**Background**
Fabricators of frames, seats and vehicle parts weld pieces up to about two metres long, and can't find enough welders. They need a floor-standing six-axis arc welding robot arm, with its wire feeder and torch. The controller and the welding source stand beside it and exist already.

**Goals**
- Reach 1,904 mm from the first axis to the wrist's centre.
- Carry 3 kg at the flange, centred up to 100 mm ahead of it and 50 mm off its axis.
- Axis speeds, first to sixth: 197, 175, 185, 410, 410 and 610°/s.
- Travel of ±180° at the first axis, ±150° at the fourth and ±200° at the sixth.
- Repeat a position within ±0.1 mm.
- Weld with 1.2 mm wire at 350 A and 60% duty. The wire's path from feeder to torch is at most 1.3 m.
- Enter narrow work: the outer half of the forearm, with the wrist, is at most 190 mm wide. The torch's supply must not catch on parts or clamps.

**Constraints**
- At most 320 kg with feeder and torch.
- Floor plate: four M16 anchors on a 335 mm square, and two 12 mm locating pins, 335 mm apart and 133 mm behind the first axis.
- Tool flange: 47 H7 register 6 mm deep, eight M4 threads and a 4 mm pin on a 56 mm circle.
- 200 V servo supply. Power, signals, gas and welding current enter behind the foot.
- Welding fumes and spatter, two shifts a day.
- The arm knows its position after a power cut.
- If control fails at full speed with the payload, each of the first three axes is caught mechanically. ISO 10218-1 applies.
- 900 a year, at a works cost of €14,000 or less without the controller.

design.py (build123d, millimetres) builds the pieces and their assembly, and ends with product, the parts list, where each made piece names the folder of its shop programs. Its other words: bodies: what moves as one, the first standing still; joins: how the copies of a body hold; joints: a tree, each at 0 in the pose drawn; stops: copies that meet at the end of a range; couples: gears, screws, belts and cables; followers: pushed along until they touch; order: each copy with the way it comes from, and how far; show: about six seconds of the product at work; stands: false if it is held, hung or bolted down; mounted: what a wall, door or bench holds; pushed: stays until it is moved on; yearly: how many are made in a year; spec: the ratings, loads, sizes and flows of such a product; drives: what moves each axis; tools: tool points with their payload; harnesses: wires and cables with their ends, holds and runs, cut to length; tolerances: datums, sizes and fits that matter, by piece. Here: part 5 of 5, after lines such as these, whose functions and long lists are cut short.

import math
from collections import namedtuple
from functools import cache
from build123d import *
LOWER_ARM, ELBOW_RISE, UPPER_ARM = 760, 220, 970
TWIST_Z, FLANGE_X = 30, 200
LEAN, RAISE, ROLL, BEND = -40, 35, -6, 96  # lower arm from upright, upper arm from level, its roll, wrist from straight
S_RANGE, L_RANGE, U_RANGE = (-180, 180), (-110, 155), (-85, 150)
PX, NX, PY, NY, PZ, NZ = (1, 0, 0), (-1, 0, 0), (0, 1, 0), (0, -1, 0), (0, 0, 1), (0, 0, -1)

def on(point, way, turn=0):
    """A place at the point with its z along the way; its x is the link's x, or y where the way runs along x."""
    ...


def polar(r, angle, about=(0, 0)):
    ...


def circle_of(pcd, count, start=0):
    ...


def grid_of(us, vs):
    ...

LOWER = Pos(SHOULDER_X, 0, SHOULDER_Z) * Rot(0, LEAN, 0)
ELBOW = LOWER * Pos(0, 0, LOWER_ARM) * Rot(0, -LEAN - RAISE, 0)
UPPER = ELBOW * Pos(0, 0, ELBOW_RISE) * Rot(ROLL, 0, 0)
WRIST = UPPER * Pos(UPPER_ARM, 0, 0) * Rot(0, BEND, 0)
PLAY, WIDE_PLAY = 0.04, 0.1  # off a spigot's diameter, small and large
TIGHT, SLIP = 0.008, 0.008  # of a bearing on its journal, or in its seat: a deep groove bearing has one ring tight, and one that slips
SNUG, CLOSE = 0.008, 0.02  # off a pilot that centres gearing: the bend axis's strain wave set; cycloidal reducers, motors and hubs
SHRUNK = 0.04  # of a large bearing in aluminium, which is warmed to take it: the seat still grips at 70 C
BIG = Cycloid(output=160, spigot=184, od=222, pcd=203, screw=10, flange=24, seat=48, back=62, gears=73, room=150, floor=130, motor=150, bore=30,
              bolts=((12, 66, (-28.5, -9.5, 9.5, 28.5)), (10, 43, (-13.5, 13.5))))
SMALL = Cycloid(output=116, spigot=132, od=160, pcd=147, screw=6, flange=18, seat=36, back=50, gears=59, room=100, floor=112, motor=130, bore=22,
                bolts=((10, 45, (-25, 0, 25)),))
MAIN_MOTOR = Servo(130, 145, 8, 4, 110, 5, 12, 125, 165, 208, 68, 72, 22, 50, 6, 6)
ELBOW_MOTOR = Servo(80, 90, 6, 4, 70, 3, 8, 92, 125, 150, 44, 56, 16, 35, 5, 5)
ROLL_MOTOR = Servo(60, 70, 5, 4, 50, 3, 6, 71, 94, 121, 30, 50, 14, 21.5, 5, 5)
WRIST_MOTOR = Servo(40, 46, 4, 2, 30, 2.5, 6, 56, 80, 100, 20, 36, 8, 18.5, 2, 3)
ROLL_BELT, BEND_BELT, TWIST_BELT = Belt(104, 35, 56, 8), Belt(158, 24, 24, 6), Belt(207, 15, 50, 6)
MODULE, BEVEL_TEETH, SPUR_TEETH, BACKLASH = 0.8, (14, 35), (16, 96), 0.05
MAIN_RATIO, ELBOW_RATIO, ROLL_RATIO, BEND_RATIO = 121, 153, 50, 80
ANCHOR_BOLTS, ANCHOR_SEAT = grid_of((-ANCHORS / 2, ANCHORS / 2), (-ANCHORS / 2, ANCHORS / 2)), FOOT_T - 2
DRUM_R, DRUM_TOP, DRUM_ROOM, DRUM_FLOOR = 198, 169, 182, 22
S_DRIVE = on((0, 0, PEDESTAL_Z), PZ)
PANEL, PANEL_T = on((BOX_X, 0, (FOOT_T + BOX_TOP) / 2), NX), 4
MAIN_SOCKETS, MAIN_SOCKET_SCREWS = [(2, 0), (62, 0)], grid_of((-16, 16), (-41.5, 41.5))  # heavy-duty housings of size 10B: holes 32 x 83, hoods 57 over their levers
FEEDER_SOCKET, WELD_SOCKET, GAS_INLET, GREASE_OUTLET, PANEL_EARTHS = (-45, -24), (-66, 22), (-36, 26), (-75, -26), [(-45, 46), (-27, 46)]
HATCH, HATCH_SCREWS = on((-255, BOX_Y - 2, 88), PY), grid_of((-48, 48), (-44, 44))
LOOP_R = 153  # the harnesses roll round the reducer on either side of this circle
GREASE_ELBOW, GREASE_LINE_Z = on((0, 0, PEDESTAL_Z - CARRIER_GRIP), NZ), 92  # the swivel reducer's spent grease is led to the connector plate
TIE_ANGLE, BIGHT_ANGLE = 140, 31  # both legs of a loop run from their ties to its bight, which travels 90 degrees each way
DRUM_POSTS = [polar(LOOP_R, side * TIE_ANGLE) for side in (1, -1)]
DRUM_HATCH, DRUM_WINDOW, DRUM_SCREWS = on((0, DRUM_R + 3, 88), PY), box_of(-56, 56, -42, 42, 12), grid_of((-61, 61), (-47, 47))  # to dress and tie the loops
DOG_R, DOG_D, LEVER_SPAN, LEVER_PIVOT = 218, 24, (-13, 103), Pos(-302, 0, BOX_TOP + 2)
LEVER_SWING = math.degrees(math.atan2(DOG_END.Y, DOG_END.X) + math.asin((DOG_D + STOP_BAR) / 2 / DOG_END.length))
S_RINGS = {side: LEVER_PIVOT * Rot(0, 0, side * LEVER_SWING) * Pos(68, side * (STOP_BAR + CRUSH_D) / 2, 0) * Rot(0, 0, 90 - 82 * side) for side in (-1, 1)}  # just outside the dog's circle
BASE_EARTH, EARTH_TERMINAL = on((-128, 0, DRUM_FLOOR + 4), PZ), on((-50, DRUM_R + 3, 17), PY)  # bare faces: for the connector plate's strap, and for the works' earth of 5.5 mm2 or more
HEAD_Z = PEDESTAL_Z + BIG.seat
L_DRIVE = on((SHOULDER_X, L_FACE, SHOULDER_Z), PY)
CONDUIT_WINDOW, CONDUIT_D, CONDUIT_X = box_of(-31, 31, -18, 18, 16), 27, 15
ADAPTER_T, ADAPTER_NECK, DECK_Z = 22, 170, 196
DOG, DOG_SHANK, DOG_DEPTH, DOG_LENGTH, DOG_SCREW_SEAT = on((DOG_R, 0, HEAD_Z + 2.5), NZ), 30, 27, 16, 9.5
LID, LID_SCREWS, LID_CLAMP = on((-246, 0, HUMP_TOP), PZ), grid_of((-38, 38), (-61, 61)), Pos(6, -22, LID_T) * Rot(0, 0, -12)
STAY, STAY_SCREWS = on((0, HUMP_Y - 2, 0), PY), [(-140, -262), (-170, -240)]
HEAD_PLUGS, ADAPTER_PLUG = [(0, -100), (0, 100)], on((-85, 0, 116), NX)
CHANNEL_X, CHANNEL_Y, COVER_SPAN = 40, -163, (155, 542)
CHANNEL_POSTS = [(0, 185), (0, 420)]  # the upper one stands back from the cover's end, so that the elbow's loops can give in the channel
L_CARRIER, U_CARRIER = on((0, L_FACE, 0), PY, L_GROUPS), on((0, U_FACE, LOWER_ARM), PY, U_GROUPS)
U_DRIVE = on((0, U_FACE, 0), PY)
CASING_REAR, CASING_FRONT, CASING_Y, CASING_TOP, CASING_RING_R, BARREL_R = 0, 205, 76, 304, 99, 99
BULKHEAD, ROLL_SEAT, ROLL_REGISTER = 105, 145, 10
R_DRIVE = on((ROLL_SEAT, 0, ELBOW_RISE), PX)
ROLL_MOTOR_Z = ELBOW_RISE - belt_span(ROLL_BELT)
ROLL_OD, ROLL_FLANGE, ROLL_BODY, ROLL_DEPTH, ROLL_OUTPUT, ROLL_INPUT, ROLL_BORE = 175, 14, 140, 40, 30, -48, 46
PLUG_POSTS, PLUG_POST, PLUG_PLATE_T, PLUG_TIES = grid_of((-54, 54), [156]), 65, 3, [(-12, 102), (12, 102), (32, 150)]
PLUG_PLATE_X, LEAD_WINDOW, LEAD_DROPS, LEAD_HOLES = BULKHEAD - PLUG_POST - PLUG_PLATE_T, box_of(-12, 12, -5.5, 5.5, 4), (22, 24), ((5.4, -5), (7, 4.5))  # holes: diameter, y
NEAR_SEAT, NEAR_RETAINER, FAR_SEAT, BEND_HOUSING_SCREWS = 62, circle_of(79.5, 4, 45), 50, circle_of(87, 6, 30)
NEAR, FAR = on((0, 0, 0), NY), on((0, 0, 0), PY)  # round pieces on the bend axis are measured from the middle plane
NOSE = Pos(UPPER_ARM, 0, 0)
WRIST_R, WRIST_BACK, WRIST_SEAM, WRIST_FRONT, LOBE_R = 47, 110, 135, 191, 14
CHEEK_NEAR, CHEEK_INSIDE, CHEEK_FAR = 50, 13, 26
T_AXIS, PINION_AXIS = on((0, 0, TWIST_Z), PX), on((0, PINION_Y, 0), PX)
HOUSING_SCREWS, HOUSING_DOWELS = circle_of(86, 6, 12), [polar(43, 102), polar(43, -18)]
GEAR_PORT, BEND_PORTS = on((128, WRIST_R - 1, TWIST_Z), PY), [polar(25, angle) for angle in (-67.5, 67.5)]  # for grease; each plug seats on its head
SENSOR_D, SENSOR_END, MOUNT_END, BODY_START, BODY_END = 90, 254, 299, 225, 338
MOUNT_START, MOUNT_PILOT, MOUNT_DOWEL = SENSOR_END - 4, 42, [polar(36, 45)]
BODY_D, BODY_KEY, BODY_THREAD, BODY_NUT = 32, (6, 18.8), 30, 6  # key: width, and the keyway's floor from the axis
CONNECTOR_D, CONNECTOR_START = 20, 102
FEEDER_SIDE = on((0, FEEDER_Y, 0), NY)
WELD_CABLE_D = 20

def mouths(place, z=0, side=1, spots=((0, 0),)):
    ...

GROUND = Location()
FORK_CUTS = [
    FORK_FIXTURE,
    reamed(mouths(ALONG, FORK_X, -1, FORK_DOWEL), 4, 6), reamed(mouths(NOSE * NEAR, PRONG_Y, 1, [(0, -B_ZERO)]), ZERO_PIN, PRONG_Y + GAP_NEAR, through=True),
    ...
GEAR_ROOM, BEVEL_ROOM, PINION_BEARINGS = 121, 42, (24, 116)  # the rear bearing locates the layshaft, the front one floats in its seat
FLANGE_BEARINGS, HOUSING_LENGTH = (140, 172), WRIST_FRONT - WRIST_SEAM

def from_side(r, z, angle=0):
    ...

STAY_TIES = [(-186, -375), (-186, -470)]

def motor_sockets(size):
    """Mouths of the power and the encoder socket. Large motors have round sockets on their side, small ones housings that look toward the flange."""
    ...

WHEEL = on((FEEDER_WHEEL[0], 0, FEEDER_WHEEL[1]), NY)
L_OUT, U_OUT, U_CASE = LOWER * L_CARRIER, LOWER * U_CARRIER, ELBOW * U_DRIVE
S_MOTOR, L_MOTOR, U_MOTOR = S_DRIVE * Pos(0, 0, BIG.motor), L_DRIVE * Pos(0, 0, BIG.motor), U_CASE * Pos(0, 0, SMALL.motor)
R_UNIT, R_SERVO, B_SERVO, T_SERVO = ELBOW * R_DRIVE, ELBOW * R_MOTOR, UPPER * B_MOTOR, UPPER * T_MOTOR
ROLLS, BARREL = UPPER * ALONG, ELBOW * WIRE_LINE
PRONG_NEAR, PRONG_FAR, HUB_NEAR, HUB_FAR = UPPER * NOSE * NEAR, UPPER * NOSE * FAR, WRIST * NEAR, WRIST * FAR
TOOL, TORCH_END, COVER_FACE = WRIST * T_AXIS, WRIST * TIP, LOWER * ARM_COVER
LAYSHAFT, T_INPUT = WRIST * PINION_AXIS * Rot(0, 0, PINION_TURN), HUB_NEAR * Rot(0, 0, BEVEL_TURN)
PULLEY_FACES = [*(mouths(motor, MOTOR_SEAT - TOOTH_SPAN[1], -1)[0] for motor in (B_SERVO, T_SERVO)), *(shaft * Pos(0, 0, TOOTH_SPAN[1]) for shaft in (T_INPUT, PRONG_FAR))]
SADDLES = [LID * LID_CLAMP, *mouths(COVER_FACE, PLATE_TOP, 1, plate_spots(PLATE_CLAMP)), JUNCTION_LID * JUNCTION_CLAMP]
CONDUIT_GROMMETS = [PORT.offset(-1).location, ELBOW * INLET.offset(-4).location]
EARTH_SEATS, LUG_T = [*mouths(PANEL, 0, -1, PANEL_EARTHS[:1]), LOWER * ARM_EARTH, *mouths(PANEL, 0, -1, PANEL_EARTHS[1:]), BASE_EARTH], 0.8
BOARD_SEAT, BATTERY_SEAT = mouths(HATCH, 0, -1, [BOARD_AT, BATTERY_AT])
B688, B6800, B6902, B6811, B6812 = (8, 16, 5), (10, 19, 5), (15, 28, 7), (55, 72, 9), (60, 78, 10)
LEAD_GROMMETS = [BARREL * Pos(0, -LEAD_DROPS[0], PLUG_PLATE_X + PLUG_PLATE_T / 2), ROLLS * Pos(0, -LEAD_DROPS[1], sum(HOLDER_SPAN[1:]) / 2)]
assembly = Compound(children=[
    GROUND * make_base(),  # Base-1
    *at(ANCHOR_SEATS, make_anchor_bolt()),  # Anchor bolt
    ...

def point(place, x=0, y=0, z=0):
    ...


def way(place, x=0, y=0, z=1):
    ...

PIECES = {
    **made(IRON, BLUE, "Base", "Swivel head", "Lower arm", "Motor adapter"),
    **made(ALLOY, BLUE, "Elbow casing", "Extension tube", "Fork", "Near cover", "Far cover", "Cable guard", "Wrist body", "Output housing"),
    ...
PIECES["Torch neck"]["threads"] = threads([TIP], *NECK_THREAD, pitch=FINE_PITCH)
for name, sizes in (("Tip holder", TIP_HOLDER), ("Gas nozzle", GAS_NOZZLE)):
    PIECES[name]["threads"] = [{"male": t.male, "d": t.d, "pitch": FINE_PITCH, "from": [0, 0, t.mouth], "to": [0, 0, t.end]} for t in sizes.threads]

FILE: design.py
# ================================================================ order of assembly; each step also says which body its copies move with
BODIES = {"base": []}


def each(name, first, last):
    return [f"{name}-{k}" for k in range(first, last + 1)]


def put(place=None, travel=0, **copies):
    """A step whose copies come against the place's z, or along it if the travel is negative."""
    step = {"put": []}
    for body, names in copies.items():
        names = [names] if isinstance(names, str) else names
        BODIES.setdefault(body.replace("_", " "), []).extend(names)
        step["put"] += names
    return {**step, "from": way(place, z=travel), "travel": abs(travel)} if travel else step


def path(place, *moves):
    return [[round(v * Vector(move).length, 3) for v in way(place, *move)] for move in moves]


def group(name, place, travel, *steps):
    return {"group": name, "steps": list(steps)}, {"put": ["@" + name], "from": way(place, z=travel), "travel": abs(travel)}


def reducer_steps(name, k, place, case, carrier):
    inside = [f"{name} reducer carrier-{k}", *each(f"{name} reducer disc", 2 * k - 1, 2 * k), *each(f"{name} reducer crank", 3 * k - 2, 3 * k)]
    return group(f"{name} reducer {k}".lower(), place, -40, put(**{case: f"{name} reducer case-{k}", carrier: inside}), {**put(**{case: f"{name} O-ring-{k}"}), "in_place": "opened"})


def motor(name, k, body, rotor):
    return put(**{body: [f"{name} motor {part}-{k}" for part in ("stator", "brake", "encoder")], rotor: f"{name} motor rotor-{k}"})


def geared_motor_steps(name, k, place, body, rotor, travel):
    return group(rotor.replace("_rotor", " motor"), place, travel, motor(name, k, body, rotor),
                 put(place, -60, **{rotor: f"{name} input gear-{k}"}), put(place, -60, **{rotor: f"{name} gear screw-{k}"}))


def bearing(name, k, place, travel, outer, inner):
    return put(place, travel, **{outer: f"{name} bearing outer-{k}", inner: f"{name} bearing inner-{k}"})


def wrist_motor_steps(name, k, place):
    rotor = f"{name.lower()}_rotor"
    return (*group(f"{name.lower()} motor", place, -130, motor("Wrist", k, "upper_arm", rotor), put(place, -30, upper_arm=f"Wrist motor plate-{k}"),
                   put(place, 110, upper_arm=each("Wrist motor screw", 2 * k - 1, 2 * k)), put(place, -25, **{rotor: f"{name} motor pulley-1"}),
                   put(place, -15, **{rotor: f"{name} motor flange-1"}), put(place, -20, **{rotor: f"Pulley screw-{k}"})),
            put(place, -30, upper_arm=each("Wrist plate screw", 4 * k - 3, 4 * k)), {**put(upper_arm=f"{name} belt-1"), "in_place": "wound"})  # endless: slipped over the pulleys, and tensioned in the plate's slots


ORDER = [
    put(base="Base-1"), put(GROUND, 180, base=["Floor liner-1", "Wall liner-1", *each("Long tie post", 1, 2)]), put(GROUND, -130, base="Grease elbow-1"),
    put(GROUND, 180, base="Earth washer-4"), put(GROUND, 180, base="Earth screw-4"), *(put(EARTH_TERMINAL, 25, base=f"Earth terminal {name}-1") for name in ("washer", "spring washer", "screw")),
    put(GROUND, 20, base=each("Crush ring", 1, 2)), put(GROUND, 30, base=each("Crush ring screw", 1, 4)), put(GROUND, 20, stop_lever="Stop lever-1"), put(GROUND, 30, base="Pivot screw-1"),
    *group("head", GROUND, 80,
           put(head="Swivel head-1"), put(L_DRIVE, 30, head="Main shaft seal-2"), put(L_DRIVE, 20, head=each("Grease plug", 2, 3)), put(GROUND, -40, head=[*each("Long tie post", 3, 4), "Stop dog-1"]),
           put(GROUND, -60, head="Dog screw-1"), put(L_DRIVE, -30, head=each("Crush ring", 3, 4)), put(L_DRIVE, -30, head=each("Crush ring screw", 5, 8)),
           *group("adapter", GROUND, -120, put(head="Motor adapter-1"), put(GROUND, 30, head="Main shaft seal-1"), put(ADAPTER_PLUG, 20, head="Grease plug-1")),
           *reducer_steps("Main", 1, S_DRIVE, "head", "base"), put(GROUND, -80, head=each("Swivel case screw", 1, 16)),
           *reducer_steps("Main", 2, L_DRIVE, "head", "lower_arm"), put(L_DRIVE, -60, head=each("Shoulder case screw", 1, 16))),
    put(GROUND, -150, base=each("Outer carrier screw", 1, 12) + each("Inner carrier screw", 1, 6)),
    *geared_motor_steps("Main", 1, S_DRIVE, "head", "swivel_rotor", 460), put(GROUND, 220, head=each("Main motor screw", 1, 4)),
    *geared_motor_steps("Main", 2, L_DRIVE, "head", "shoulder_rotor", 110), put(L_DRIVE, 200, head=each("Main motor screw", 5, 8)),
    put(STAY, 30, head="Cable stay-1"), put(STAY, 20, head=each("Stay screw", 1, 2)), put(CONDUIT_GROMMETS[0], 30, head="Conduit grommet-1"),
    *group("lower arm", L_DRIVE, -90, put(lower_arm="Lower arm-1"), put(L_DRIVE, 20, lower_arm=each("Core plug", 1, 2) + each("Stop block", 1, 3)),
           put(L_DRIVE, 45, lower_arm=each("Stop block screw", 1, 3) + each("Stop pad", 1, 4)), put(L_DRIVE, -20, lower_arm=each("Grease plug", 4, 5))),
    put(L_DRIVE, -60, lower_arm=each("Outer carrier screw", 13, 24) + each("Inner carrier screw", 7, 12)),
    *group("elbow", U_CASE, 90,
           put(casing="Elbow casing-1"), put(U_CASE, 30, casing=["Elbow shaft seal-1", "Grease plug-6", "Grease plug-8", "Grommet-1"]), put(ELBOW, 20, casing="Grease plug-7"),
           put(U_CASE, -20, casing="Elbow stop-1"), put(U_CASE, -40, casing=each("Elbow stop screw", 1, 3)),
           *reducer_steps("Elbow", 1, U_CASE, "casing", "lower_arm"), put(U_CASE, -40, casing=each("Elbow case screw", 1, 16)),
           *geared_motor_steps("Elbow", 1, U_CASE, "casing", "elbow_rotor", 160), put(U_CASE, 150, casing=each("Elbow motor screw", 1, 4)),
           *group("roll reducer", R_UNIT, 140, put(casing="Roll reducer housing-1", upper_arm="Roll reducer output-1", roll_input="Roll reducer input-1"), {**put(casing="Roll O-ring-1"), "in_place": "opened"},
                  put(R_UNIT, -20, roll_input="Roll pulley-1"), put(R_UNIT, -30, roll_input=each("Roll pulley screw", 1, 6))),
           put(R_UNIT, 80, casing=each("Roll case screw", 1, 12)),
           put(CONDUIT_GROMMETS[1], 25, casing="Conduit grommet-2"), put(R_SERVO, -120, casing=each("Plug post", 1, 2))),
    put(U_CASE, -50, lower_arm=each("Elbow carrier screw", 1, 9)), put(COVER_FACE, 50, lower_arm=[*each("Short tie post", 1, 2), "Earth washer-2"]), put(COVER_FACE, 50, lower_arm="Earth screw-2"),
    *group("roll motor", R_SERVO, -330, motor("Roll", 1, "casing", "roll_rotor"), put(R_SERVO, -30, casing="Roll motor plate-1"), put(R_SERVO, 115, casing=each("Roll motor screw", 1, 4)),
           put(R_SERVO, -25, roll_rotor="Roll motor pulley-1"), put(R_SERVO, -10, roll_rotor="Roll pulley washer-1"), put(R_SERVO, -20, roll_rotor="Roll plate screw-5")),
    put(R_SERVO, -120, casing=each("Roll plate screw", 1, 4)), {**put(casing="Roll belt-1"), "in_place": "wound"},
    *group("roll shaft", R_UNIT, 190, put(upper_arm="Roll shaft-1"), put(R_UNIT, -80, upper_arm="Guide tube-1"), put(R_UNIT, 20, upper_arm="Tube dowel-1")),
    put(R_UNIT, 90, upper_arm=each("Roll shaft screw", 1, 12)), put(R_UNIT, -90, upper_arm="Guide bush-1"),
    *group("roll housing", R_UNIT, 60, put(casing="Roll housing-1"), put(R_UNIT, -50, casing="Roll seal-1"), {**put(casing="Housing O-ring-1"), "in_place": "opened"}),
    put(R_UNIT, 60, casing=each("Roll housing screw", 1, 6)),
    put(R_UNIT, 20, upper_arm="Extension tube-1"), put(R_UNIT, 260, upper_arm=each("Tube washer", 1, 6)),  # each washer goes in on its screw
    put(R_UNIT, 290, upper_arm=each("Tube screw", 1, 6)), put(R_UNIT, 15, upper_arm="Dowel-4"),
    *group("fork", R_UNIT, 470, put(upper_arm="Fork-1"), put(R_UNIT, -20, upper_arm="Tube holder-1"), put(R_UNIT, -35, upper_arm=[*each("Holder screw", 1, 3), "Lead grommet-2"]),
           put(R_UNIT, -30, upper_arm="Torch tube-1")),
    put(R_UNIT, 30, upper_arm=each("Fork washer", 1, 2)), put(R_UNIT, 40, upper_arm=each("Fork screw", 1, 2)),
    *({**put(upper_arm=each(name, 3, 4)), "path": path(UPPER, (-40, 0, 0), (0, 0, -30))} for name in ("Fork washer", "Fork screw")),
    put(R_UNIT, -50, casing="Plug plate-1"), put(R_UNIT, -55, casing=[*each("Plug plate screw", 1, 2), "Lead grommet-1"]),
    *group("wrist", R_UNIT, 150,
           put(wrist="Wrist body-1"), put(WRIST * GEAR_PORT, 15, wrist="Wrist grease plug-1"), put(HUB_NEAR, 45, wrist="Bevel cap-1"), bearing("Small", 4, TOOL, -70, "wrist", "layshaft"),
           *group("layshaft", TOOL, 140, put(layshaft="Pinion shaft-1"), bearing("Pinion", 1, TOOL, -120, "wrist", "layshaft")),
           put(TOOL, -65, layshaft="Bevel shim-1"), {**put(layshaft="Bevel wheel-1"), "path": path(WRIST, (-18, 0, 0), (0, -40, 0))},
           put(TOOL, -45, layshaft="Wheel washer-1"), put(TOOL, -55, layshaft="Wheel screw-1"), put(TOOL, -20, wrist="Layshaft plug-1"),
           put(TOOL, 50, wrist="Cable retainer-1"), put(TOOL, 25, wrist="Gear seal-1"), put(TOOL, 15, wrist=each("Dowel", 1, 2)),
           *group("output", TOOL, 30, put(wrist="Output housing-1"), bearing("Large", 3, TOOL, 30, "wrist", "flange"), put(TOOL, 15, wrist="Flange seal-1"),
                  *group("flange shaft", TOOL, 70, put(flange="Flange shaft-1"), put(TOOL, 15, flange="Dowel-3")),
                  bearing("Large", 2, TOOL, -25, "wrist", "flange"), put(TOOL, -15, flange="Flange shim-1"),
                  *group("scissor gear", TOOL, -15, put(flange="Output gear-1"), put(TOOL, 15, flange=each("Gear spring", 1, 6)), put(TOOL, 15, flange="Split gear-1"), put(TOOL, -20, flange="Gear pin-1")),
                  put(TOOL, -40, flange=each("Output gear screw", 1, 6))),
           put(TOOL, 80, wrist=each("Output housing screw", 1, 6))),
    *group("bend hub", HUB_FAR, 60, put(wrist="Bend hub-1"), bearing("Large", 1, HUB_FAR, 20, "upper_arm", "wrist"), bearing("Small", 1, HUB_FAR, 30, "wrist", "bend_input"),
           put(HUB_FAR, 30, wrist="Flexspline-1"), put(HUB_FAR, 40, wrist=each("Flexspline screw", 1, 6))),
    put(HUB_FAR, 60, wrist=each("Hub screw", 1, 8)),
    *group("twist hub", HUB_NEAR, 40, put(wrist="Twist hub-1"), bearing("Small", 2, HUB_NEAR, -15, "wrist", "twist_input"),
           put(HUB_NEAR, 15, twist_input="Bearing spacer-1"), bearing("Small", 3, HUB_NEAR, 15, "wrist", "twist_input"),
           put(HUB_NEAR, -10, twist_input="Bevel shim-2"), put(HUB_NEAR, -30, twist_input="Bevel pinion-1")),
    put(HUB_NEAR, 40, wrist="Hub dowel-1"), put(HUB_NEAR, 40, wrist=each("Hub screw", 9, 14)), bearing("Near", 1, HUB_NEAR, 30, "upper_arm", "wrist"), put(HUB_NEAR, 20, upper_arm="Bend shim-1"),
    put(HUB_NEAR, 20, upper_arm="Bearing retainer-1"), put(HUB_NEAR, 20, upper_arm=each("Button screw", 7, 10)),
    {**put(twist_input="Pinion key-1"), "path": path(T_INPUT, (4, 0, 0), (0, 0, 20))},
    put(HUB_NEAR, 20, twist_input="Twist pulley-1"), put(HUB_NEAR, 10, twist_input="Twist flange-1"), put(HUB_NEAR, 20, twist_input="Pulley screw-3"),
    *group("bend input", HUB_FAR, 60, put(upper_arm="Bend housing-1"), put(HUB_FAR, 15, upper_arm=each("Wrist grease plug", 2, 3)),
           bearing("Input", 1, HUB_FAR, -30, "upper_arm", "bend_input"), put(HUB_FAR, -30, bend_input="Bend shaft-1"),
           put(HUB_FAR, -20, upper_arm="Circular spline-1"), put(HUB_FAR, -30, upper_arm=each("Spline screw", 1, 8)), put(HUB_FAR, -40, bend_input="Wave generator-1"),
           put(PRONG_FAR * from_side(0, 0)[0], 15, bend_input="Hub set screw-1"), put(HUB_FAR, 15, bend_input="Bend pulley-1"), put(HUB_FAR, 10, bend_input="Bend flange-1"),
           put(HUB_FAR, 25, bend_input=each("Bend pulley screw", 1, 3)), put(HUB_FAR, -20, bend_input="Input spacer-1")),
    put(HUB_FAR, 30, upper_arm=each("Bend housing screw", 1, 6)),
    *wrist_motor_steps("Bend", 1, B_SERVO), *wrist_motor_steps("Twist", 2, T_SERVO), put(UPPER, 70, upper_arm="Hatch lid-1"), put(UPPER, 70, upper_arm=each("Hatch screw", 1, 4)),
    *group("connector plate", PANEL, 40, put(base="Connector plate-1"), put(PANEL, 40, base=[*each("Main socket", 1, 2), "Feeder socket-1", "Weld socket-1", "Gas inlet-1", "Grease outlet-1"]),
           put(PANEL, 35, base=each("Socket screw", 1, 16)), put(PANEL, -20, base=[*each("Fitting nut", 1, 2), "Earth washer-1", "Earth washer-3"]), put(PANEL, -20, base=["Earth screw-1", "Earth screw-3"])),
    put(PANEL, 20, base=each("Plate screw", 1, 6)),
    *group("battery plate", HATCH, 30, put(base="Battery plate-1"), put(HATCH, -15, base=[*each("Board standoff", 1, 4), "Battery pack-1"]), put(HATCH, -15, base="Battery board-1"),
           put(HATCH, -25, base=each("Button screw", 1, 6))),
    put(HATCH, 20, base=each("Plate screw", 7, 10)), put(DRUM_HATCH, 20, base="Drum cover-1"), put(DRUM_HATCH, 20, base=each("Plate screw", 15, 18)),
    put(LID, 20, head="Head lid-1"), put(LID, 20, head=each("Plate screw", 11, 14)),
    put(COVER_FACE, 20, lower_arm="Arm cover-1"), put(COVER_FACE, 20, lower_arm=["Lower clamp plate-1", "Upper clamp plate-1"]), put(COVER_FACE, 25, lower_arm=each("Clamp plate screw", 1, 2)),
    put(LID, 30, head="Cable saddle-1"), put(LID, 25, head=each("Saddle screw", 1, 2)),
    put(COVER_FACE, 30, lower_arm=each("Cable saddle", 2, 3)), put(COVER_FACE, 30, lower_arm=each("Saddle screw", 3, 4) + each("Clamp plate screw", 3, 4)),
    put(R_UNIT, -20, casing=["Rear cover-1", "Junction cover-1"]), put(R_UNIT, -20, casing=each("Rear cover screw", 1, 9)), put(R_UNIT, -90, casing=each("Junction screw", 1, 4)),
    put(R_UNIT, -100, casing="Cable saddle-4"), put(R_UNIT, -100, casing=each("Saddle screw", 5, 6)),
    put(HUB_NEAR, 20, upper_arm="Near cover-1"), put(HUB_NEAR, 25, upper_arm=each("Cover screw", 1, 10)),
    put(HUB_FAR, 20, upper_arm="Far cover-1"), put(HUB_FAR, 25, upper_arm=each("Cover screw", 11, 19)),
    put(R_UNIT, -20, casing="Torch bush-1"), put(R_UNIT, -20, casing="Feeder bracket-1"), put(R_UNIT, -20, casing=each("Bracket screw", 1, 4)),
    put(ELBOW * FEEDER_SIDE, -15, casing=each("Insulating bush", 1, 4)), put(ELBOW * FEEDER_SIDE, 20, casing="Insulating plate-1"),
    *group("feeder", ELBOW * WHEEL, 20, put(casing="Feeder body-1"), put(ELBOW, 20, casing=["Feeder motor-1", "Pressure knob-1"]), put(ELBOW, 170, casing=each("Feeder case screw", 1, 4)),
           put(R_UNIT, -20, casing="Straightener knob-1"), put(ELBOW * WHEEL, 20, casing="Feeder gear case-1"), put(ELBOW * WHEEL, 30, casing=each("Feeder case screw", 5, 7)),
           put(ELBOW * WHEEL, 20, casing="Feeder gear cover-1"), put(ELBOW * WHEEL, 30, casing=each("Feeder case screw", 8, 13))),
    put(ELBOW * FEEDER_SIDE, 20, casing="Gas valve-1"), put(ELBOW * FEEDER_SIDE, -10, casing=each("Feeder washer", 1, 4)),
    put(ELBOW * FEEDER_SIDE, -30, casing=each("Feeder screw", 1, 4) + each("Valve screw", 1, 2)),
    put(TOOL, 20, flange="Crash sensor-1"), put(TOOL, 70, flange=each("Sensor screw", 1, 4)),
    put(TOOL, -30, wrist="Connector grommet-1"),
    *group("torch mount", TOOL, 165, put(flange="Torch mount-1"), put(TOOL, -15, flange="Dowel-5"), put(TOOL, 210, flange="Torch body-1", wrist="Torch connector-1"), put(TOOL, -160, flange="Body nut-1")),
    put(TOOL, 60, flange=each("Mount screw", 1, 4)),
    *group("neck", TOOL, 45, put(flange="Torch neck-1"), put(TOOL, -20, flange="Neck shank-1"), {**put(flange="Neck O-ring-1"), "in_place": "opened"},
           {**put(flange="Union nut-1"), "along": "Torch neck-1"}, {**put(flange="Neck sleeve-1"), "in_place": "threaded"}),
    {**put(flange="Neck liner-1"), "in_place": "threaded"}, put(TORCH_END, 70, flange="Tip holder-1"), put(TORCH_END, 15, flange="Contact tip-1"),
    put(TORCH_END, 115, flange="Nozzle insulator-1"), put(TORCH_END, 80, flange="Gas nozzle-1"),
    put(UPPER, 70, upper_arm="Cable guard-1"), put(UPPER, 70, upper_arm=each("Guard screw", 1, 4)),
    *({**put(base=f"Anchor bolt-{k + 1}"), "path": [[0, 0, 40], [x, y, 0]]} for k, (x, y) in enumerate(ANCHOR_BOLTS)),
]

JOINS = [[a, b, "press"] for a, b in (
    ("Main shaft seal-1", "Motor adapter-1"), ("Main shaft seal-2", "Swivel head-1"), ("Elbow shaft seal-1", "Elbow casing-1"), ("Roll seal-1", "Roll housing-1"),
    ("Flange seal-1", "Output housing-1"), ("Core plug-1", "Lower arm-1"), ("Core plug-2", "Lower arm-1"), ("Grommet-1", "Elbow casing-1"),
    ("Conduit grommet-1", "Swivel head-1"), ("Conduit grommet-2", "Elbow casing-1"), ("Torch bush-1", "Rear cover-1"),
    ("Cable retainer-1", "Wrist body-1"), ("Dowel-1", "Wrist body-1"), ("Dowel-2", "Wrist body-1"), ("Dowel-3", "Flange shaft-1"),
    ("Dowel-4", "Extension tube-1"), ("Tube dowel-1", "Roll shaft-1"), ("Gear pin-1", "Output gear-1"),
    ("Gear seal-1", "Cable retainer-1"), ("Neck sleeve-1", "Torch neck-1"), ("Guide bush-1", "Guide tube-1"),
    ("Bevel cap-1", "Wrist body-1"), ("Hub dowel-1", "Wrist body-1"), ("Dowel-5", "Torch mount-1"), ("Lead grommet-1", "Plug plate-1"), ("Lead grommet-2", "Tube holder-1"),
    ("Connector grommet-1", "Cable retainer-1"), ("Connector grommet-1", "Torch connector-1"),
    ("Pinion bearing inner-1", "Pinion shaft-1"), ("Near bearing inner-1", "Twist hub-1"),
    ("Large bearing inner-1", "Bend hub-1"), ("Large bearing inner-2", "Flange shaft-1"), ("Large bearing inner-3", "Flange shaft-1"),
    ("Small bearing outer-1", "Bend hub-1"), ("Small bearing outer-2", "Twist hub-1"),
    ("Input bearing outer-1", "Bend housing-1"), ("Near bearing outer-1", "Fork-1"),
    ("Small bearing outer-4", "Wrist body-1"), ("Large bearing outer-1", "Fork-1"), ("Large bearing outer-2", "Output housing-1"), ("Large bearing outer-3", "Output housing-1"))]
JOINS += [["Guide tube-1", "Roll shaft-1", "glue"], ["Torch tube-1", "Tube holder-1", "glue"], ["Neck shank-1", "Torch neck-1", "braze"]]  # retaining compound; epoxy; silver braze
JOINS += [[f"{name} liner-1", "Base-1", "glue"] for name in ("Floor", "Wall")]  # contact adhesive
JOINS += [[f"Stop pad-{k + 1}", seat, "glue"] for k, seat in enumerate(["Stop block-1", *each("Stop block", 1, 3)])]


def seat(place, d, z, band="JS6", position=0.025, ra=0.8):
    """A bore or journal; with JS or js it is drawn at the middle of its band."""
    return {"at": point(place, d / 2, 0, z), "size": band, "position": position, "ra": ra}


def register(place, d, z, position=0.1, band="H7"):
    return seat(place, d, z, band, position, 1.6)


def motor_registers(place, size, motor, positions=(0.03, 0.03)):
    """A motor's seat lies in line with its reducer's; their positions are wider where they are milled and bored, not turned or ground."""
    return [register(place, size.spigot, size.seat + 4, positions[0]), register(place, motor.pilot, size.motor - 2, positions[1])]


def seam_dowels(x, spots):
    """They set the twist gears' centre distance, and are reamed in the set-up that bores the bearing's seat beside them."""
    return [register(T_AXIS * Pos(spot), 4, x, 0.025) for spot in spots]

TOLERANCES = {name: {"general": "ISO 2768-mK", "features": features} for name, features in {
    "Base": [register(S_DRIVE, BIG.output, 2)],
    "Motor adapter": motor_registers(GROUND, BIG, MAIN_MOTOR),
    "Swivel head": [register(GROUND, BIG.spigot, HEAD_Z + ADAPTER_T + 4), *motor_registers(L_DRIVE, BIG, MAIN_MOTOR), register(DOG, DOG_SHANK, -DOG_DEPTH / 2, 0.3)],
    "Stop dog": [register(GROUND, DOG_SHANK - PLAY, -DOG_DEPTH / 2, band="js8")],
    "Lower arm": [register(L_CARRIER, BIG.output, 2), register(U_CARRIER, SMALL.output, 2)],
    "Elbow casing": [*motor_registers(U_DRIVE, SMALL, ELBOW_MOTOR, (0.06, 0.035)), register(R_DRIVE, ROLL_BODY, -4), register(R_DRIVE, ROLL_OD + 3, CASING_FRONT - ROLL_SEAT - 3)],
    "Fork": [seat(NOSE * NEAR, B6811[1] - SHRUNK, NEAR_SEAT - 5), seat(NOSE * FAR, B6812[1] - SHRUNK, FAR_SEAT - 10)],
    "Bend housing": [seat(GROUND, B6812[1] - SHRUNK - SNUG, 45, "js6"), seat(GROUND, 60, 52), seat(GROUND, B6902[1] - TIGHT, 59)],
    "Bend shaft": [seat(GROUND, B688[0] - SLIP, 23, "js6"), seat(GROUND, B6902[0] - SLIP, 59, "js6")],
    "Bend hub": [seat(GROUND, B6812[0] + TIGHT, 35, "js6"), seat(GROUND, B688[1] - TIGHT, 22), seat(GROUND, 44 - CLOSE, 22, "js6")],
    "Wrist body": [seat(PINION_AXIS, B688[1] - 2 * TIGHT, PINION_BEARINGS[0] + 2), seat(PINION_AXIS, B6800[1] + SLIP, PINION_BEARINGS[1] + 2),
                   seat(NEAR, BEVEL_ROOM, CHEEK_NEAR - 3), seat(FAR, 44, CHEEK_FAR - 3), *seam_dowels(WRIST_SEAM - 3, HOUSING_DOWELS)],
    "Output housing": [*(seat(T_AXIS, B6812[1] - SHRUNK, x + 5) for x in FLANGE_BEARINGS), *seam_dowels(WRIST_SEAM + 3, HOUSING_DOWELS[:1])],
    "Twist hub": [seat(GROUND, B6811[0] + TIGHT, 57, "js6"), seat(GROUND, BEVEL_ROOM - CLOSE, CHEEK_NEAR - 3, "js6"), seat(GROUND, B688[1] - TIGHT, 51), seat(GROUND, B688[1] + SLIP, 62)],
    "Pinion shaft": [seat(GROUND, B688[0] - SLIP, PINION_BEARINGS[0] + 2, "js5"), seat(GROUND, B6800[0] + TIGHT, PINION_BEARINGS[1] + 2, "js5")],
    "Flange shaft": [seat(GROUND, B6812[0] + TIGHT, FLANGE_BEARINGS[1], "js6")],
    "Torch mount": [register(GROUND, MOUNT_PILOT - CLOSE, SENSOR_END - 2, 0.03, "js6"), register(Rot(0, 0, 180), BODY_D, SENSOR_END + 10, 0.03)]}.items()}


# ================================================================ joints and drives
def hinge(name, body, moves, place, limits=None, drawn=0):
    """limits: the controller's range from its own zero; drawn: where the axis stands."""
    return {"name": name, "type": "hinge", "on": body, "moves": moves, "at": point(place), "axis": way(place), **({"range": [a - drawn for a in limits]} if limits else {})}


def drive(joint, name, k, torque, ratio, efficiency, speed, most, drag=0):
    """drag: what the reducer takes of the motor's torque with no load."""
    rated, peak = ((share * torque - drag) * ratio * efficiency for share in (1, 2.8))
    return {"joint": joint, "by": [f"{name} motor stator-{k}", f"{name} motor rotor-{k}"], "rated": round(rated), "peak": min(round(peak), most), "speed": speed, "brake": True}


JOINTS = [
    hinge("swivel", "base", "head", S_DRIVE, S_RANGE), hinge("stop lever", "base", "stop lever", LEVER_PIVOT, (-round(LEVER_SWING, 1), round(LEVER_SWING, 1))),
    hinge("shoulder", "head", "lower arm", L_DRIVE, L_RANGE, LEAN),
    hinge("elbow", "lower arm", "casing", mouths(U_CASE, 0, -1)[0], U_RANGE, RAISE + LEAN),
    # The wrist's three axes have no hard stop: the controller alone keeps their range
    hinge("roll", "casing", "upper arm", R_UNIT, (-150, 150), ROLL),
    hinge("bend", "upper arm", "wrist", PRONG_NEAR, (-45, 180), 90 - BEND),
    hinge("twist", "wrist", "flange", TOOL * Pos(0, 0, FLANGE_X), (-200, 200)),
    *(hinge(name, body, name, place) for name, body, place in (
        ("swivel rotor", "head", S_MOTOR), ("shoulder rotor", "head", L_MOTOR), ("elbow rotor", "casing", U_MOTOR), ("roll input", "casing", R_UNIT),
        ("roll rotor", "casing", R_SERVO), ("bend input", "upper arm", PRONG_FAR), ("bend rotor", "upper arm", B_SERVO),
        ("layshaft", "wrist", LAYSHAFT), ("twist input", "wrist", HUB_NEAR), ("twist rotor", "upper arm", T_SERVO)))]
SPUR_RATIO, BEVEL_RATIO = SPUR_TEETH[1] / SPUR_TEETH[0], BEVEL_TEETH[1] / BEVEL_TEETH[0]
COUPLES = [
    {"follows": "swivel rotor", "drive": "swivel", "ratio": -MAIN_RATIO, "between": ["Main input gear-1", "Main reducer crank-1"], "unit": True},
    {"follows": "shoulder rotor", "drive": "shoulder", "ratio": MAIN_RATIO, "between": ["Main input gear-2", "Main reducer crank-4"], "unit": True},
    {"follows": "elbow rotor", "drive": "elbow", "ratio": ELBOW_RATIO, "between": ["Elbow input gear-1", "Elbow reducer crank-1"], "unit": True},
    {"follows": "roll input", "drive": "roll", "ratio": -ROLL_RATIO, "between": ["Roll reducer input-1", "Roll reducer output-1"], "unit": True},
    {"follows": "roll rotor", "drive": "roll input", "between": ["Roll motor pulley-1", "Roll pulley-1"], "belt": "Roll belt-1"},
    {"follows": "bend input", "drive": "bend", "ratio": BEND_RATIO, "between": ["Wave generator-1", "Flexspline-1"], "unit": True},
    {"follows": "bend rotor", "drive": "bend input", "between": ["Bend motor pulley-1", "Bend pulley-1"], "belt": "Bend belt-1"},
    {"follows": "layshaft", "drive": "twist", "ratio": -SPUR_RATIO, "between": ["Pinion shaft-1", "Output gear-1"]},
    {"follows": "twist input", "drive": "layshaft", "ratio": -BEVEL_RATIO, "between": ["Bevel pinion-1", "Bevel wheel-1"]},
    {"follows": "twist rotor", "drive": "twist input", "between": ["Twist motor pulley-1", "Twist pulley-1"], "belt": "Twist belt-1"}]
DRIVES = [
    drive("swivel", "Main", 1, 9.5, MAIN_RATIO, 0.85, 197, 3060), drive("shoulder", "Main", 2, 9.5, MAIN_RATIO, 0.85, 175, 3060),
    drive("elbow", "Elbow", 1, 2.39, ELBOW_RATIO, 0.85, 185, 1030),
    drive("roll", "Roll", 1, 1.27, ROLL_RATIO * ROLL_BELT.driven / ROLL_BELT.driver, 0.85, 410, 402, drag=1.3 * ROLL_BELT.driver / ROLL_BELT.driven),
    drive("bend", "Wrist", 1, 0.32, BEND_RATIO, 0.7, 410, 43),
    {**drive("twist", "Wrist", 2, 0.32, SPUR_RATIO * BEVEL_RATIO * TWIST_BELT.driven / TWIST_BELT.driver, 0.62, 610, 20), "with": "bend"}]


# ================================================================ wiring
# Rails, all from the controller's cabinet, whose stop button opens the contactors ahead of the servo amplifiers and lets the brakes fall in:
#   200 V three-phase, one amplifier an axis (S, L 11 A; U 4.4 A; R 2.6 A; B, T 0.9 A; three times that for seconds): power socket, harness Power.
#   24 V 4 A from the brake relays (0.3 to 0.9 A a brake): power socket, harness Power, pins 5 and 6 of each motor's plug.
#   5 V 1 A and one serial pair an encoder, from the axis board: signal socket, harness Signal; each cable's screen goes to the cabinet's frame ground and to pin 7 of its encoder's plug.
#   3.6 V from the battery board in the base, 20 uA an encoder: harness Signal, pins 5 and 6 of each encoder's plug.
# From the welding source: 350 A at 60% duty, shielding gas, and 24 V for feeder (2.5 A), gas valve and crash sensor: harnesses Welding, Valve, Gas, Torch and Sensor.
POWER, SIGNAL, NAMES = 0, 1, ("Power", "Signal")
Motor = namedtuple("Motor", "name copy place size plugs gauge amps brake")
SMALL_PLUGS = "Micro-Fit 2x3", "Micro-Fit 2x4"
MOTORS = {"S": Motor("Main", 1, S_MOTOR, MAIN_MOTOR, ("M23", "M12 8"), "AWG14", 11, 0.9), "L": Motor("Main", 2, L_MOTOR, MAIN_MOTOR, ("M23", "M12 8"), "AWG14", 11, 0.9),
          "U": Motor("Elbow", 1, U_MOTOR, ELBOW_MOTOR, ("M17", "M12 8"), "AWG18", 4.4, 0.4), "R": Motor("Roll", 1, R_SERVO, ROLL_MOTOR, SMALL_PLUGS, "AWG22", 2.6, 0.3),
          "B": Motor("Wrist", 1, B_SERVO, WRIST_MOTOR, SMALL_PLUGS, "AWG22", 0.9, 0.3), "T": Motor("Wrist", 2, T_SERVO, WRIST_MOTOR, SMALL_PLUGS, "AWG22", 0.9, 0.3)}
LOOP_LOW, LOOP_HIGH = DRUM_FLOOR + 15, DECK_Z - 20


def end(copy, by, mouth, **more):
    return {"on": copy, "by": by, "at": point(mouth), "out": way(mouth), "row": way(mouth, 1, 0, 0), **more}


def socket_end(copy, spot, depth, pins):
    back = mouths(PANEL, PANEL_T - depth, -1, [spot])[0]
    return end(copy, "ferrule", back, keyed="coding pins", pins={str(k + 1): point(back, *pin) for k, pin in enumerate(pins)})  # crimp contacts that latch in the socket's insert


def motor_ends(kind, axes, **more):
    exits = {"S": way(GROUND, z=-1), "U": way(ELBOW)}
    return {axis: end(f"{m.name} motor {('stator', 'encoder')[kind]}-{m.copy}", m.plugs[kind], m.place * motor_sockets(m.size)[kind], keyed="coded housing and label",
                      **({"exit": exits[axis], "row": PY, "fitted_in_place": axis == "U"} if axis in exits else more)) for axis, m in MOTORS.items() if axis in axes}


def wrist_plug(kind, side, mate):
    """One half of a plug pair behind the rear cover; with both pairs open, the roll belt comes off over the wrist's leads."""
    mouth = ELBOW * on((PLUG_PLATE_X - 5, PLUG_TIES[kind][0], 130), (0, 0, side), 90)
    return end("Plug plate-1", ("Micro-Fit 2x6", "Micro-Fit 2x7")[kind], mouth, mates=mate, after="Plug plate screw-1")


def pins(first, axis, last):
    """What the pins of an axis count from at the two ends of a harness, and the end that it goes to; last: the pins that each axis has in a plug pair."""
    in_pair = last * "BT".find(axis)
    return (in_pair, axis, 0) if first == "plug" else (7 * list(MOTORS).index(axis), *(("wrist", in_pair) if axis in "BT" else (axis, 0)))


def motor_wires(first, axes):
    return [[net if net == "PE" else f"{axis}_{net}", f"{first}.{a + pin}", f"{last}.{b + pin}", f"{gauge} PTFE flex 600 V {colour}", amps]
            for axis in axes for m, (a, last, b) in [(MOTORS[axis], pins(first, axis, 6))]
            for pin, (net, gauge, colour, amps) in enumerate((("U", m.gauge, "red", m.amps), ("V", m.gauge, "white", m.amps), ("W", m.gauge, "blue", m.amps), ("PE", m.gauge, "green-yellow", 0),
                                                              ("BRAKE+", "AWG22", "brown", m.brake), ("BRAKE-", "AWG22", "black", m.brake)), 1)]


def encoder_cables(first, axes):
    return [{"kind": "5x0.14 screened robot cable, two twisted pairs and the screen's drain wire", "d": 3.6, "from": first, "to": last,
             "cores": [[f"{axis}_{net}", str(a + pin), str(b + pin), colour, amps]
                       for pin, (net, colour, amps) in enumerate((("PG5V", "red", 0.15), ("PG0V", "black", 0.15), ("DATA+", "blue", 0.02), ("DATA-", "white", 0.02)), 1)]
             + [["FG", str(a + 7), str(b + 7), "drain", 0]]} for axis in axes for a, last, b in [pins(first, axis, 7)]]


def battery_wires(axis, first, a, last, b):
    return [[net, f"{first}.{a + pin}", f"{last}.{b + pin}", f"AWG26 PTFE flex {colour}", 0.001] for pin, net, colour in ((1, "BAT_" + axis, "orange"), (2, "GND", "black"))]


def earth_lug(k, out):
    return {"on": f"Earth screw-{k}", "by": "ring M4", "at": point(EARTH_SEATS[k - 1]), "out": out, "row": way(EARTH_SEATS[k - 1])}


def hold(place, spot, along, **by):
    return {**by, "at": point(place, *spot), "along": way(place, *along)}


def via(place, *spots):
    return [point(place, *spot) for spot in spots]


def post_tie(k, post, off, z):
    """Beside a post in the drum, along the circle round the swivel axis."""
    r = math.hypot(*post)
    return hold(GROUND, (*(v * (r + off) / r for v in post), z), (-post[1], post[0], 0), tie=f"Long tie post-{k}")


def swivel_loop(r, side):
    """A U that stands in the drum, and rolls round it at half the head's speed."""
    leg, bight = range(TIE_ANGLE - 25, BIGHT_ANGLE, -25), (LOOP_HIGH - LOOP_LOW) / 2
    turn = [(BIGHT_ANGLE - math.degrees(u / r), LOOP_LOW + bight + v) for angle in (-45, 0, 45) for u, v in [polar(bight, angle)]]
    return via(GROUND, *((*polar(r, side * angle), z) for angle, z in [*grid_of(leg, [LOOP_LOW]), *turn, *grid_of(leg[::-1], [LOOP_HIGH])]))


def arm_harness(kind):
    """Holds and runs from the base's socket to the first four motors and the wrist's plug. Power and signal lie on the two sides of each post."""
    s = (1, -1)[kind]
    stay_x = STAY_TIES[0][0] + 8 * s
    holds = {"floor": post_tie(1, DRUM_POSTS[0], 14.5 * s, LOOP_LOW), "deck": post_tie(3, DRUM_POSTS[0], 14.5 * s, LOOP_HIGH),
             "tub": hold(GROUND, (-146 - 9 * s, 22, 205), (0, -4, 3)),
             **{f"stay {k}": hold(STAY, (stay_x, v, -3), PY, tie="Cable stay-1") for k, (_, v) in enumerate(STAY_TIES)},
             "port": hold(CONDUIT_GROMMETS[0], (-CONDUIT_X * s, 0, 0), PZ, by="Conduit grommet-1"),
             **{f"arm {k}": hold(LOWER, (-17.5 * s, CHANNEL_Y - 18, z), PZ, tie=f"Short tie post-{k + 1}") for k, (_, z) in enumerate(CHANNEL_POSTS)},
             "inlet": hold(CONDUIT_GROMMETS[1], (-CONDUIT_X * s, 0, 0), PZ, by="Conduit grommet-2"),
             "casing": hold(ELBOW, (60 - 8 * s, PLUG_POSTS[0][0] + 11, PLUG_POSTS[0][1]), (1, 0, 2), tie="Plug post-1"),
             "plate": hold(ELBOW, (PLUG_PLATE_X - 5, *PLUG_TIES[kind]), PZ, tie="Plug plate-1", after="Plug plate screw-1")}
    runs = [{"via": ["socket", (240, 262)[kind], *via(GROUND, (-230, 36 + 16 * s, 78), (-160, 52 + 16 * s, 50)), "floor"], "cover": "braid"},
            {"via": ["floor", (880, 755)[kind], *swivel_loop(LOOP_R + 14.5 * s, 1), "deck"], "cover": "conduit 14"},
            {"via": ["deck", (103, 87)[kind], *via(GROUND, (-138 - 12 * s, 62 + 4 * s, 183)), "tub"], "cover": "braid"},
            {"via": ["tub", (235, 250)[kind], *via(GROUND, (-122 - 8 * s, -28, 246), (-76 - 6 * s, -72 - 6 * s, 258), (-34 - 8 * s, -92 - 6 * s, 268)), "port"], "cover": "braid"},
            {"via": ["tub", (175, 315)[kind], *via(GROUND, (-128 - 16 * s, -12 + 12 * s, 280), *[(-104, -26, 375)] * kind), "S"], "cover": "sleeve"},
            {"via": ["tub", (205, 215)[kind], *via(GROUND, (-148 - 6 * s, 6, 262), (-170 + 4 * s, 46, 322)), "stay 0", 96, "stay 1", (225, 355)[kind], *via(GROUND, (-150, 72, 522 - 8 * s), (-70, 140 - 34 * s, 512)), "L"], "cover": "sleeve"},
            {"via": ["port", (545, 530)[kind], *via(GROUND, (14 - 14 * s, -178, 292), (57 - 13 * s, -186, 323 + 8 * s), (100 - 16 * s, -186, 410), (106 - 16 * s, -186, 511), (84 - 14 * s, -185, 580 - 8 * s)), "arm 0"], "cover": "conduit 20"},
            {"via": ["arm 0", 236, "arm 1"], "cover": "conduit 20"},
            {"via": ["arm 1", (535, 540)[kind], *via(LOWER, (-44 - 14 * s, -192, 632), (-72 - 14 * s, -184, 726), (-36 - 10 * s, -178, 812 + 10 * s)), *via(ELBOW, (50, -140 - 16 * s, 106)), "inlet"], "cover": "conduit 20"},
            {"via": ["inlet", (180, 150)[kind], *via(ELBOW, (114, -120 - 14 * s, 186), (96, -86, 198 + 8 * s), (74 - 6 * s, -50, 192 + 4 * s)), "casing"], "cover": "ties"},
            {"via": ["casing", (395, 390)[kind], *via(ELBOW, (58 - 7 * s, -18, 126), (50 - 4 * s, 30, 136), (48 - 4 * s, 60, 140), (48 - 4 * s, 85, 140), (10, 125 - 12 * s, 125), (-70 - 12 * s, 115 - 25 * s, 80)), "U"], "cover": "sleeve"},
            {"via": ["casing", (160, 200)[kind], *via(ELBOW, (56 - 6 * s, -46, 118), (78, -42, ROLL_MOTOR_Z + 7 * s), (104, -37, ROLL_MOTOR_Z + 7 * s)), "R"], "cover": "ties"},
            {"via": ["casing", (140, 180)[kind], *via(ELBOW, (50, -46, 100), (38, -16 - 12 * s, 70 + 4 * s)), "plate", 20, "wrist"], "cover": "ties"}]
    ends = {"socket": socket_end(f"Main socket-{2 - kind}", MAIN_SOCKETS[1 - kind], 16, grid_of(range(-10, 11, 4), range(-24, 25, 8))), **motor_ends(kind, "SLUR"),
            "wrist": wrist_plug(kind, -1, f"Wrist {NAMES[kind].lower()}.plug")}
    return {"name": NAMES[kind], "after": "Short tie post-1", "ends": ends, "holds": holds, "runs": runs}


def wrist_harness(kind):
    """It is built into the fork, and comes through the roll axis with the torch tube; its motors are plugged through the hatch."""
    s, y = (1, -1)[kind], LEAD_HOLES[kind][1]
    holds = {name: hold(LEAD_GROMMETS[k], (y, 0, 0), PZ, by=f"Lead grommet-{k + 1}") for k, name in enumerate(("casing", "fork"))}
    runs = [{"via": ["plug", 88, *via(ELBOW, (10, 1.5 * y, 178)), "casing"], "cover": "braid"},
            {"via": ["casing", 466, *via(ELBOW, (75, y, ELBOW_RISE - 16), (250, y, ELBOW_RISE - 16)), *via(UPPER, (380, 1.5 * y, -34)), "fork"], "cover": "braid"},
            {"via": ["fork", (100, 140)[kind], *via(UPPER, (535, -12 * s, -22), *([(558, -30, -18)], [(562, 8, -18)])[kind]), "T"], "cover": "ties"},
            {"via": ["fork", (230, 185)[kind], *via(UPPER, (535, -8 * s, -22), *([(580, -34, -18), (630, 0, -22), (662, 32, -18)], [(580, 8, -18), (636, 2, -19)])[kind]), "B"], "cover": "ties"}]
    ends = {"plug": wrist_plug(kind, 1, f"{NAMES[kind]}.wrist"), **motor_ends(kind, "BT", after="Twist belt-1")}
    return {"name": f"Wrist {NAMES[kind].lower()}", "after": "Lead grommet-1", "ends": ends, "holds": holds, "runs": runs}


WRIST_POWER = {**wrist_harness(POWER), "wires": motor_wires("plug", "BT")}
# A battery on the spare plug keeps both encoders' zeros while the plug pair is open.
WRIST_SIGNAL = {**wrist_harness(SIGNAL), "cables": encoder_cables("plug", "BT"),
                "wires": [wire for k, axis in enumerate("BT") for last, b in ((axis, 4), ("spare", 2 * k)) for wire in battery_wires(axis, "plug", 7 * k + 4, last, b)]}
WRIST_SIGNAL["ends"]["spare"] = end("Plug plate-1", "Micro-Fit 2x2", ELBOW * on((PLUG_PLATE_X - 4, PLUG_TIES[2][0], 127), PZ, 90))
WRIST_SIGNAL["holds"]["plate"] = hold(ELBOW, (PLUG_PLATE_X - 2.5, *PLUG_TIES[2]), PZ, tie="Plug plate-1")
WRIST_SIGNAL["runs"].append(["plug", 56, *via(ELBOW, (32, 22, 166)), "plate", 16, "spare"])
POWER_HARNESS = {**arm_harness(POWER), "wires": motor_wires("socket", MOTORS)}
# Head, casing and upper arm are earthed with their motors; connector plate and lower arm carry none, and have earth screws of their own. A strap joins the plate to the base.
POWER_HARNESS["ends"] |= {"plate earth": earth_lug(1, NY), "arm earth": earth_lug(2, way(LOWER, z=-1))}
POWER_HARNESS["runs"] += [["socket", 185, *via(GROUND, (-270, 20, 56), (-280, -56, 46), (-305, -70, 44)), "plate earth"], ["arm 0", 48, "arm earth"]]
POWER_HARNESS["wires"] += [["PE", f"socket.{7 * k + 7}", f"{name} earth.1", "AWG14 PTFE flex 600 V green-yellow", 0] for k, name in enumerate(("plate", "arm"))]
SIGNAL_HARNESS = {**arm_harness(SIGNAL), "cables": encoder_cables("socket", MOTORS),
                  "wires": [wire for k, axis in enumerate(MOTORS) for _, last, b in [pins("socket", axis, 7)] for wire in battery_wires(axis, "battery", 2 * k, last, b + 4)]}
SIGNAL_HARNESS["ends"]["battery"] = {"board": "Battery board-1", "ref": "J3"}
SIGNAL_HARNESS["runs"].append({"via": ["battery", 240, *via(GROUND, (-225, 40, 112), (-165, 40, 75)), "floor"], "cover": "ties"})


WELD_AMPS = 270  # 350 A at 60% duty heats as this does


def current_cores(first, last, count):
    """Thin cores side by side bend and twist more easily than one cable of their joint section; at each end one crimp sleeve gathers them."""
    return [{"kind": "10 mm2 silicone robot cable for the welding current, torsion rated, fine-stranded", "d": 5.5, "from": first, "to": last, "amps": round(WELD_AMPS / count)} for _ in range(count)]


FEEDER_CORES = (("MOTOR+", "red", 2.5), ("MOTOR-", "blue", 2.5), ("VALVE+", "brown", 0.25), ("VALVE-", "white", 0.25), ("CRASH1", "grey", 0.02), ("CRASH2", "pink", 0.02))
WELDING_HARNESS = {
    "name": "Welding", "after": "Short tie post-1",
    "ends": {"current": end("Weld socket-1", "screw", mouths(PANEL, PANEL_T - 30, -1, [WELD_SOCKET])[0], amps=350, mm2=70),
             "gas": end("Gas inlet-1", "fitting", mouths(PANEL, PANEL_T - 16, -1, [GAS_INLET])[0]),
             "control": socket_end("Feeder socket-1", FEEDER_SOCKET, 14, circle_of(12, 6)),
             "block": end("Feeder body-1", "screw", ELBOW * on((-84, -20, ELBOW_RISE), NY), amps=350, mm2=70, after="Feeder screw-1"),
             "valve": end("Gas valve-1", "fitting", ELBOW * on((-46, -47, 272), NY), after="Feeder screw-1"),
             "feeder": end("Feeder body-1", "screw", ELBOW * on((-104, -14, 268), NY), pitch=3, after="Feeder screw-1")},
    "holds": {"floor": post_tie(2, DRUM_POSTS[1], -15, LOOP_LOW), "deck": post_tie(4, DRUM_POSTS[1], -15, LOOP_HIGH),
              **{f"saddle {k}": hold(saddle, (0, 0, WELD_CABLE_D / 2 + 2), PY, by=f"Cable saddle-{k + 1}") for k, saddle in enumerate(SADDLES)}},
    "runs": [{"via": ["current", 232, "floor"], "cover": "ties"}, ["gas", 256, "floor"], ["control", 262, "floor"],
             {"via": ["floor", 760, *swivel_loop(LOOP_R - 15, -1), "deck"], "cover": "braid"},
             {"via": ["deck", 335, *via(GROUND, (-130, -62, 181), (-140, -32, 215), (-124, -4, 270), (-156, 30, 306), (-214, 34, 275)), "saddle 0"], "cover": "braid"},
             {"via": ["saddle 0", 800, *via(GROUND, (-254, -88, 244), (-226, -160, 212), (-140, -214, 222), (-58, -228, 340), (-14, -225, 480), (-22, -214, 585)), "saddle 1"], "cover": "braid"},
             {"via": ["saddle 1", 239, "saddle 2"], "cover": "braid"},
             {"via": ["saddle 2", 610, *via(LOWER, (-103, -212, 633), (-122, -212, 727), (-75, -212, 830)), *via(ELBOW, (30, -195, 160)), "saddle 3"], "cover": "grey spiral"},
             {"via": ["saddle 3", 252, *via(ELBOW, (10, -88, 258), (-54, -62, 230)), "block"], "cover": "sleeve"}, ["saddle 3", 165, *via(ELBOW, (10, -96, 282)), "valve"],
             ["saddle 3", 235, *via(ELBOW, (10, -104, 274), (-76, -66, 268)), "feeder"]],
    "cables": [*current_cores("current", "block", 7), {"kind": "black PTFE hose", "d": 6, "from": "gas", "to": "valve"},
               {"kind": "6x0.34 robot cable", "from": "control", "to": "feeder", "cores": [[net, str(k + 1), str(k + 1), colour, amps] for k, (net, colour, amps) in enumerate(FEEDER_CORES)]}]}
VALVE_HARNESS = {
    "name": "Valve", "ends": {"feeder": end("Feeder body-1", "screw", ELBOW * on((-92, -4, 274), PX), pitch=3), "coil": end("Gas valve-1", "lead", ELBOW * on((-64, -18, 288), NX), pitch=3)},
    "runs": [["feeder", 36, "coil"]], "wires": [[net, f"feeder.{k + 1}", f"coil.{k + 1}", f"AWG22 {colour}", amps] for k, (net, colour, amps) in enumerate(FEEDER_CORES[2:4])]}
GAS_HOSE = {
    "name": "Gas", "ends": {"valve": end("Gas valve-1", "fitting", ELBOW * on((-66, 22, 272), NX)), "feeder": end("Feeder body-1", "fitting", ELBOW * on((-92, 22, 272), PX))},
    "runs": [["valve", 26, "feeder"]], "cables": [{"kind": "black PU hose", "d": 6, "from": "valve", "to": "feeder"}]}
TORCH_HARNESS = {  # five thin cores and the crash sensor's pair lie round the hose for liner and gas, in one sleeve; it is a wearing part, and unscrews between the cheeks
    "name": "Torch", "after": "Mount screw-1",
    "ends": {"feeder": end("Feeder body-1", "fitting", BARREL * Pos(0, 0, -58)), "torch": end("Torch connector-1", "fitting", mouths(TOOL, CONNECTOR_START, -1)[0])},
    "runs": [{"cover": "sleeve", "via": ["feeder", 1141, *via(UPPER, (0, 0, 0), (250, 0, 0), (460, 0, 0), (560, 0, 10), (700, 0, 46), (785, 0, 60), (880, 0, 50)), *via(WRIST, (10, 2, 8)), "torch"]}],
    "cables": [*current_cores("feeder", "torch", 5), {"kind": "PTFE hose for liner and gas", "d": 7, "from": "feeder", "to": "torch"},
               {"kind": "2x0.14 robot cable for the crash sensor", "d": 3, "from": "feeder", "to": "torch", "amps": 0.02}]}
SENSOR_LEADS = {
    "name": "Sensor", "after": "Sensor screw-1",
    "ends": {"sensor": end("Crash sensor-1", "lead", TOOL * on((MOUNT_PILOT / 2, 0, 239), NX), pitch=2), "torch": end("Torch body-1", "solder", TOOL * Rot(0, 0, -170) * on((BODY_THREAD / 2 - 1, 0, 231), PX), pitch=2)},
    "runs": [["sensor", 62, *via(TOOL, (12, -12, 238), (0, -17.5, 236), (-13, -13, 233)), "torch"]], "wires": [[net, f"sensor.{k + 1}", f"torch.{k + 1}", f"AWG26 PTFE {colour}", amps] for k, (net, colour, amps) in enumerate(FEEDER_CORES[4:])]}
GREASE_HOSE = {
    "name": "Grease", "after": "Grease elbow-1",
    "ends": {"reducer": end("Grease elbow-1", "fitting", on((-20, 0, GREASE_LINE_Z), NX)), "outlet": end("Grease outlet-1", "fitting", mouths(PANEL, PANEL_T - 16, -1, [GREASE_OUTLET])[0])},
    "runs": [["reducer", 338, *via(GROUND, (-88, 0, GREASE_LINE_Z), (-170, 12, 118), (-225, -55, 132)), "outlet"]], "cables": [{"kind": "PA hose", "d": 6, "from": "reducer", "to": "outlet"}]}
BATTERY_LEADS = {
    "name": "Battery", "after": "Battery board-1",
    "ends": {"pack": end("Battery pack-1", "lead", BATTERY_SEAT * Pos(-18, 0, 17), pitch=2.5), "board": {"board": "Battery board-1", "ref": "J1"}},
    "runs": [["pack", 75, "board"]], "wires": [["PACK1", "pack.1", "board.1", "AWG24 red", 0.001], ["GND", "pack.2", "board.2", "AWG24 black", 0.001]]}
EARTH_STRAP = {
    "name": "Earth", "after": "Earth screw-4", "ends": {"base": earth_lug(4, NX), "plate": earth_lug(3, PY)},
    "runs": [["base", 250, *via(GROUND, (-175, 0, 44), (-240, -14, 46), (-295, 10, 44)), "plate"]], "wires": [["PE", "base.1", "plate.1", "6 mm2 flex green-yellow", 0]]}
HARNESSES = [POWER_HARNESS, SIGNAL_HARNESS, WRIST_POWER, WRIST_SIGNAL, EARTH_STRAP, WELDING_HARNESS, VALVE_HARNESS, GAS_HOSE, TORCH_HARNESS, SENSOR_LEADS, GREASE_HOSE, BATTERY_LEADS]

product = {
    "name": "Six-axis arc welding robot arm",
    "yearly": 900,
    "pieces": PIECES,
    "bodies": BODIES,
    "joins": JOINS,
    "joints": JOINTS,
    "couples": COUPLES,
    "followers": [{"joint": "stop lever", "between": ["Stop lever-1", "Stop dog-1"], "pushed": True}],
    "stops": [{"joint": "stop lever", "at": side * round(LEVER_SWING, 1), "between": ["Stop lever-1", f"Crush ring-{k + 1}"]} for k, side in enumerate(S_RINGS)],
    "drives": DRIVES,
    "tools": [{"on": "Flange shaft-1", "at": point(TOOL, z=FLANGE_X), "payload_kg": 3}],
    "harnesses": HARNESSES,
    "tolerances": TOLERANCES,
    "order": ORDER,
    "show": [{"move": {"swivel": -35, "shoulder": 60, "elbow": 10, "roll": 30, "bend": 20, "twist": -110}, "seconds": 1.6},
             {"move": {"swivel": 25, "shoulder": 60, "elbow": 10, "roll": -20, "bend": 20, "twist": 110}, "seconds": 3, "steady": True},
             {"move": {"swivel": 0, "shoulder": 0, "elbow": 0, "roll": 0, "bend": 0, "twist": 0}, "seconds": 1.4}],
    "stands": False,
    "mounted": ["Base-1", *each("Anchor bolt", 1, 4)],
    "spec": {"grams": 288000, "volts": 200, "watts": 2000,
             "flows": [{"of": "shielding gas", "bar": 0.1, "in": point(TOOL, 0, 0, BODY_START + 2), "out": point(TORCH_END, 5.5, 0, 80)}]},
}
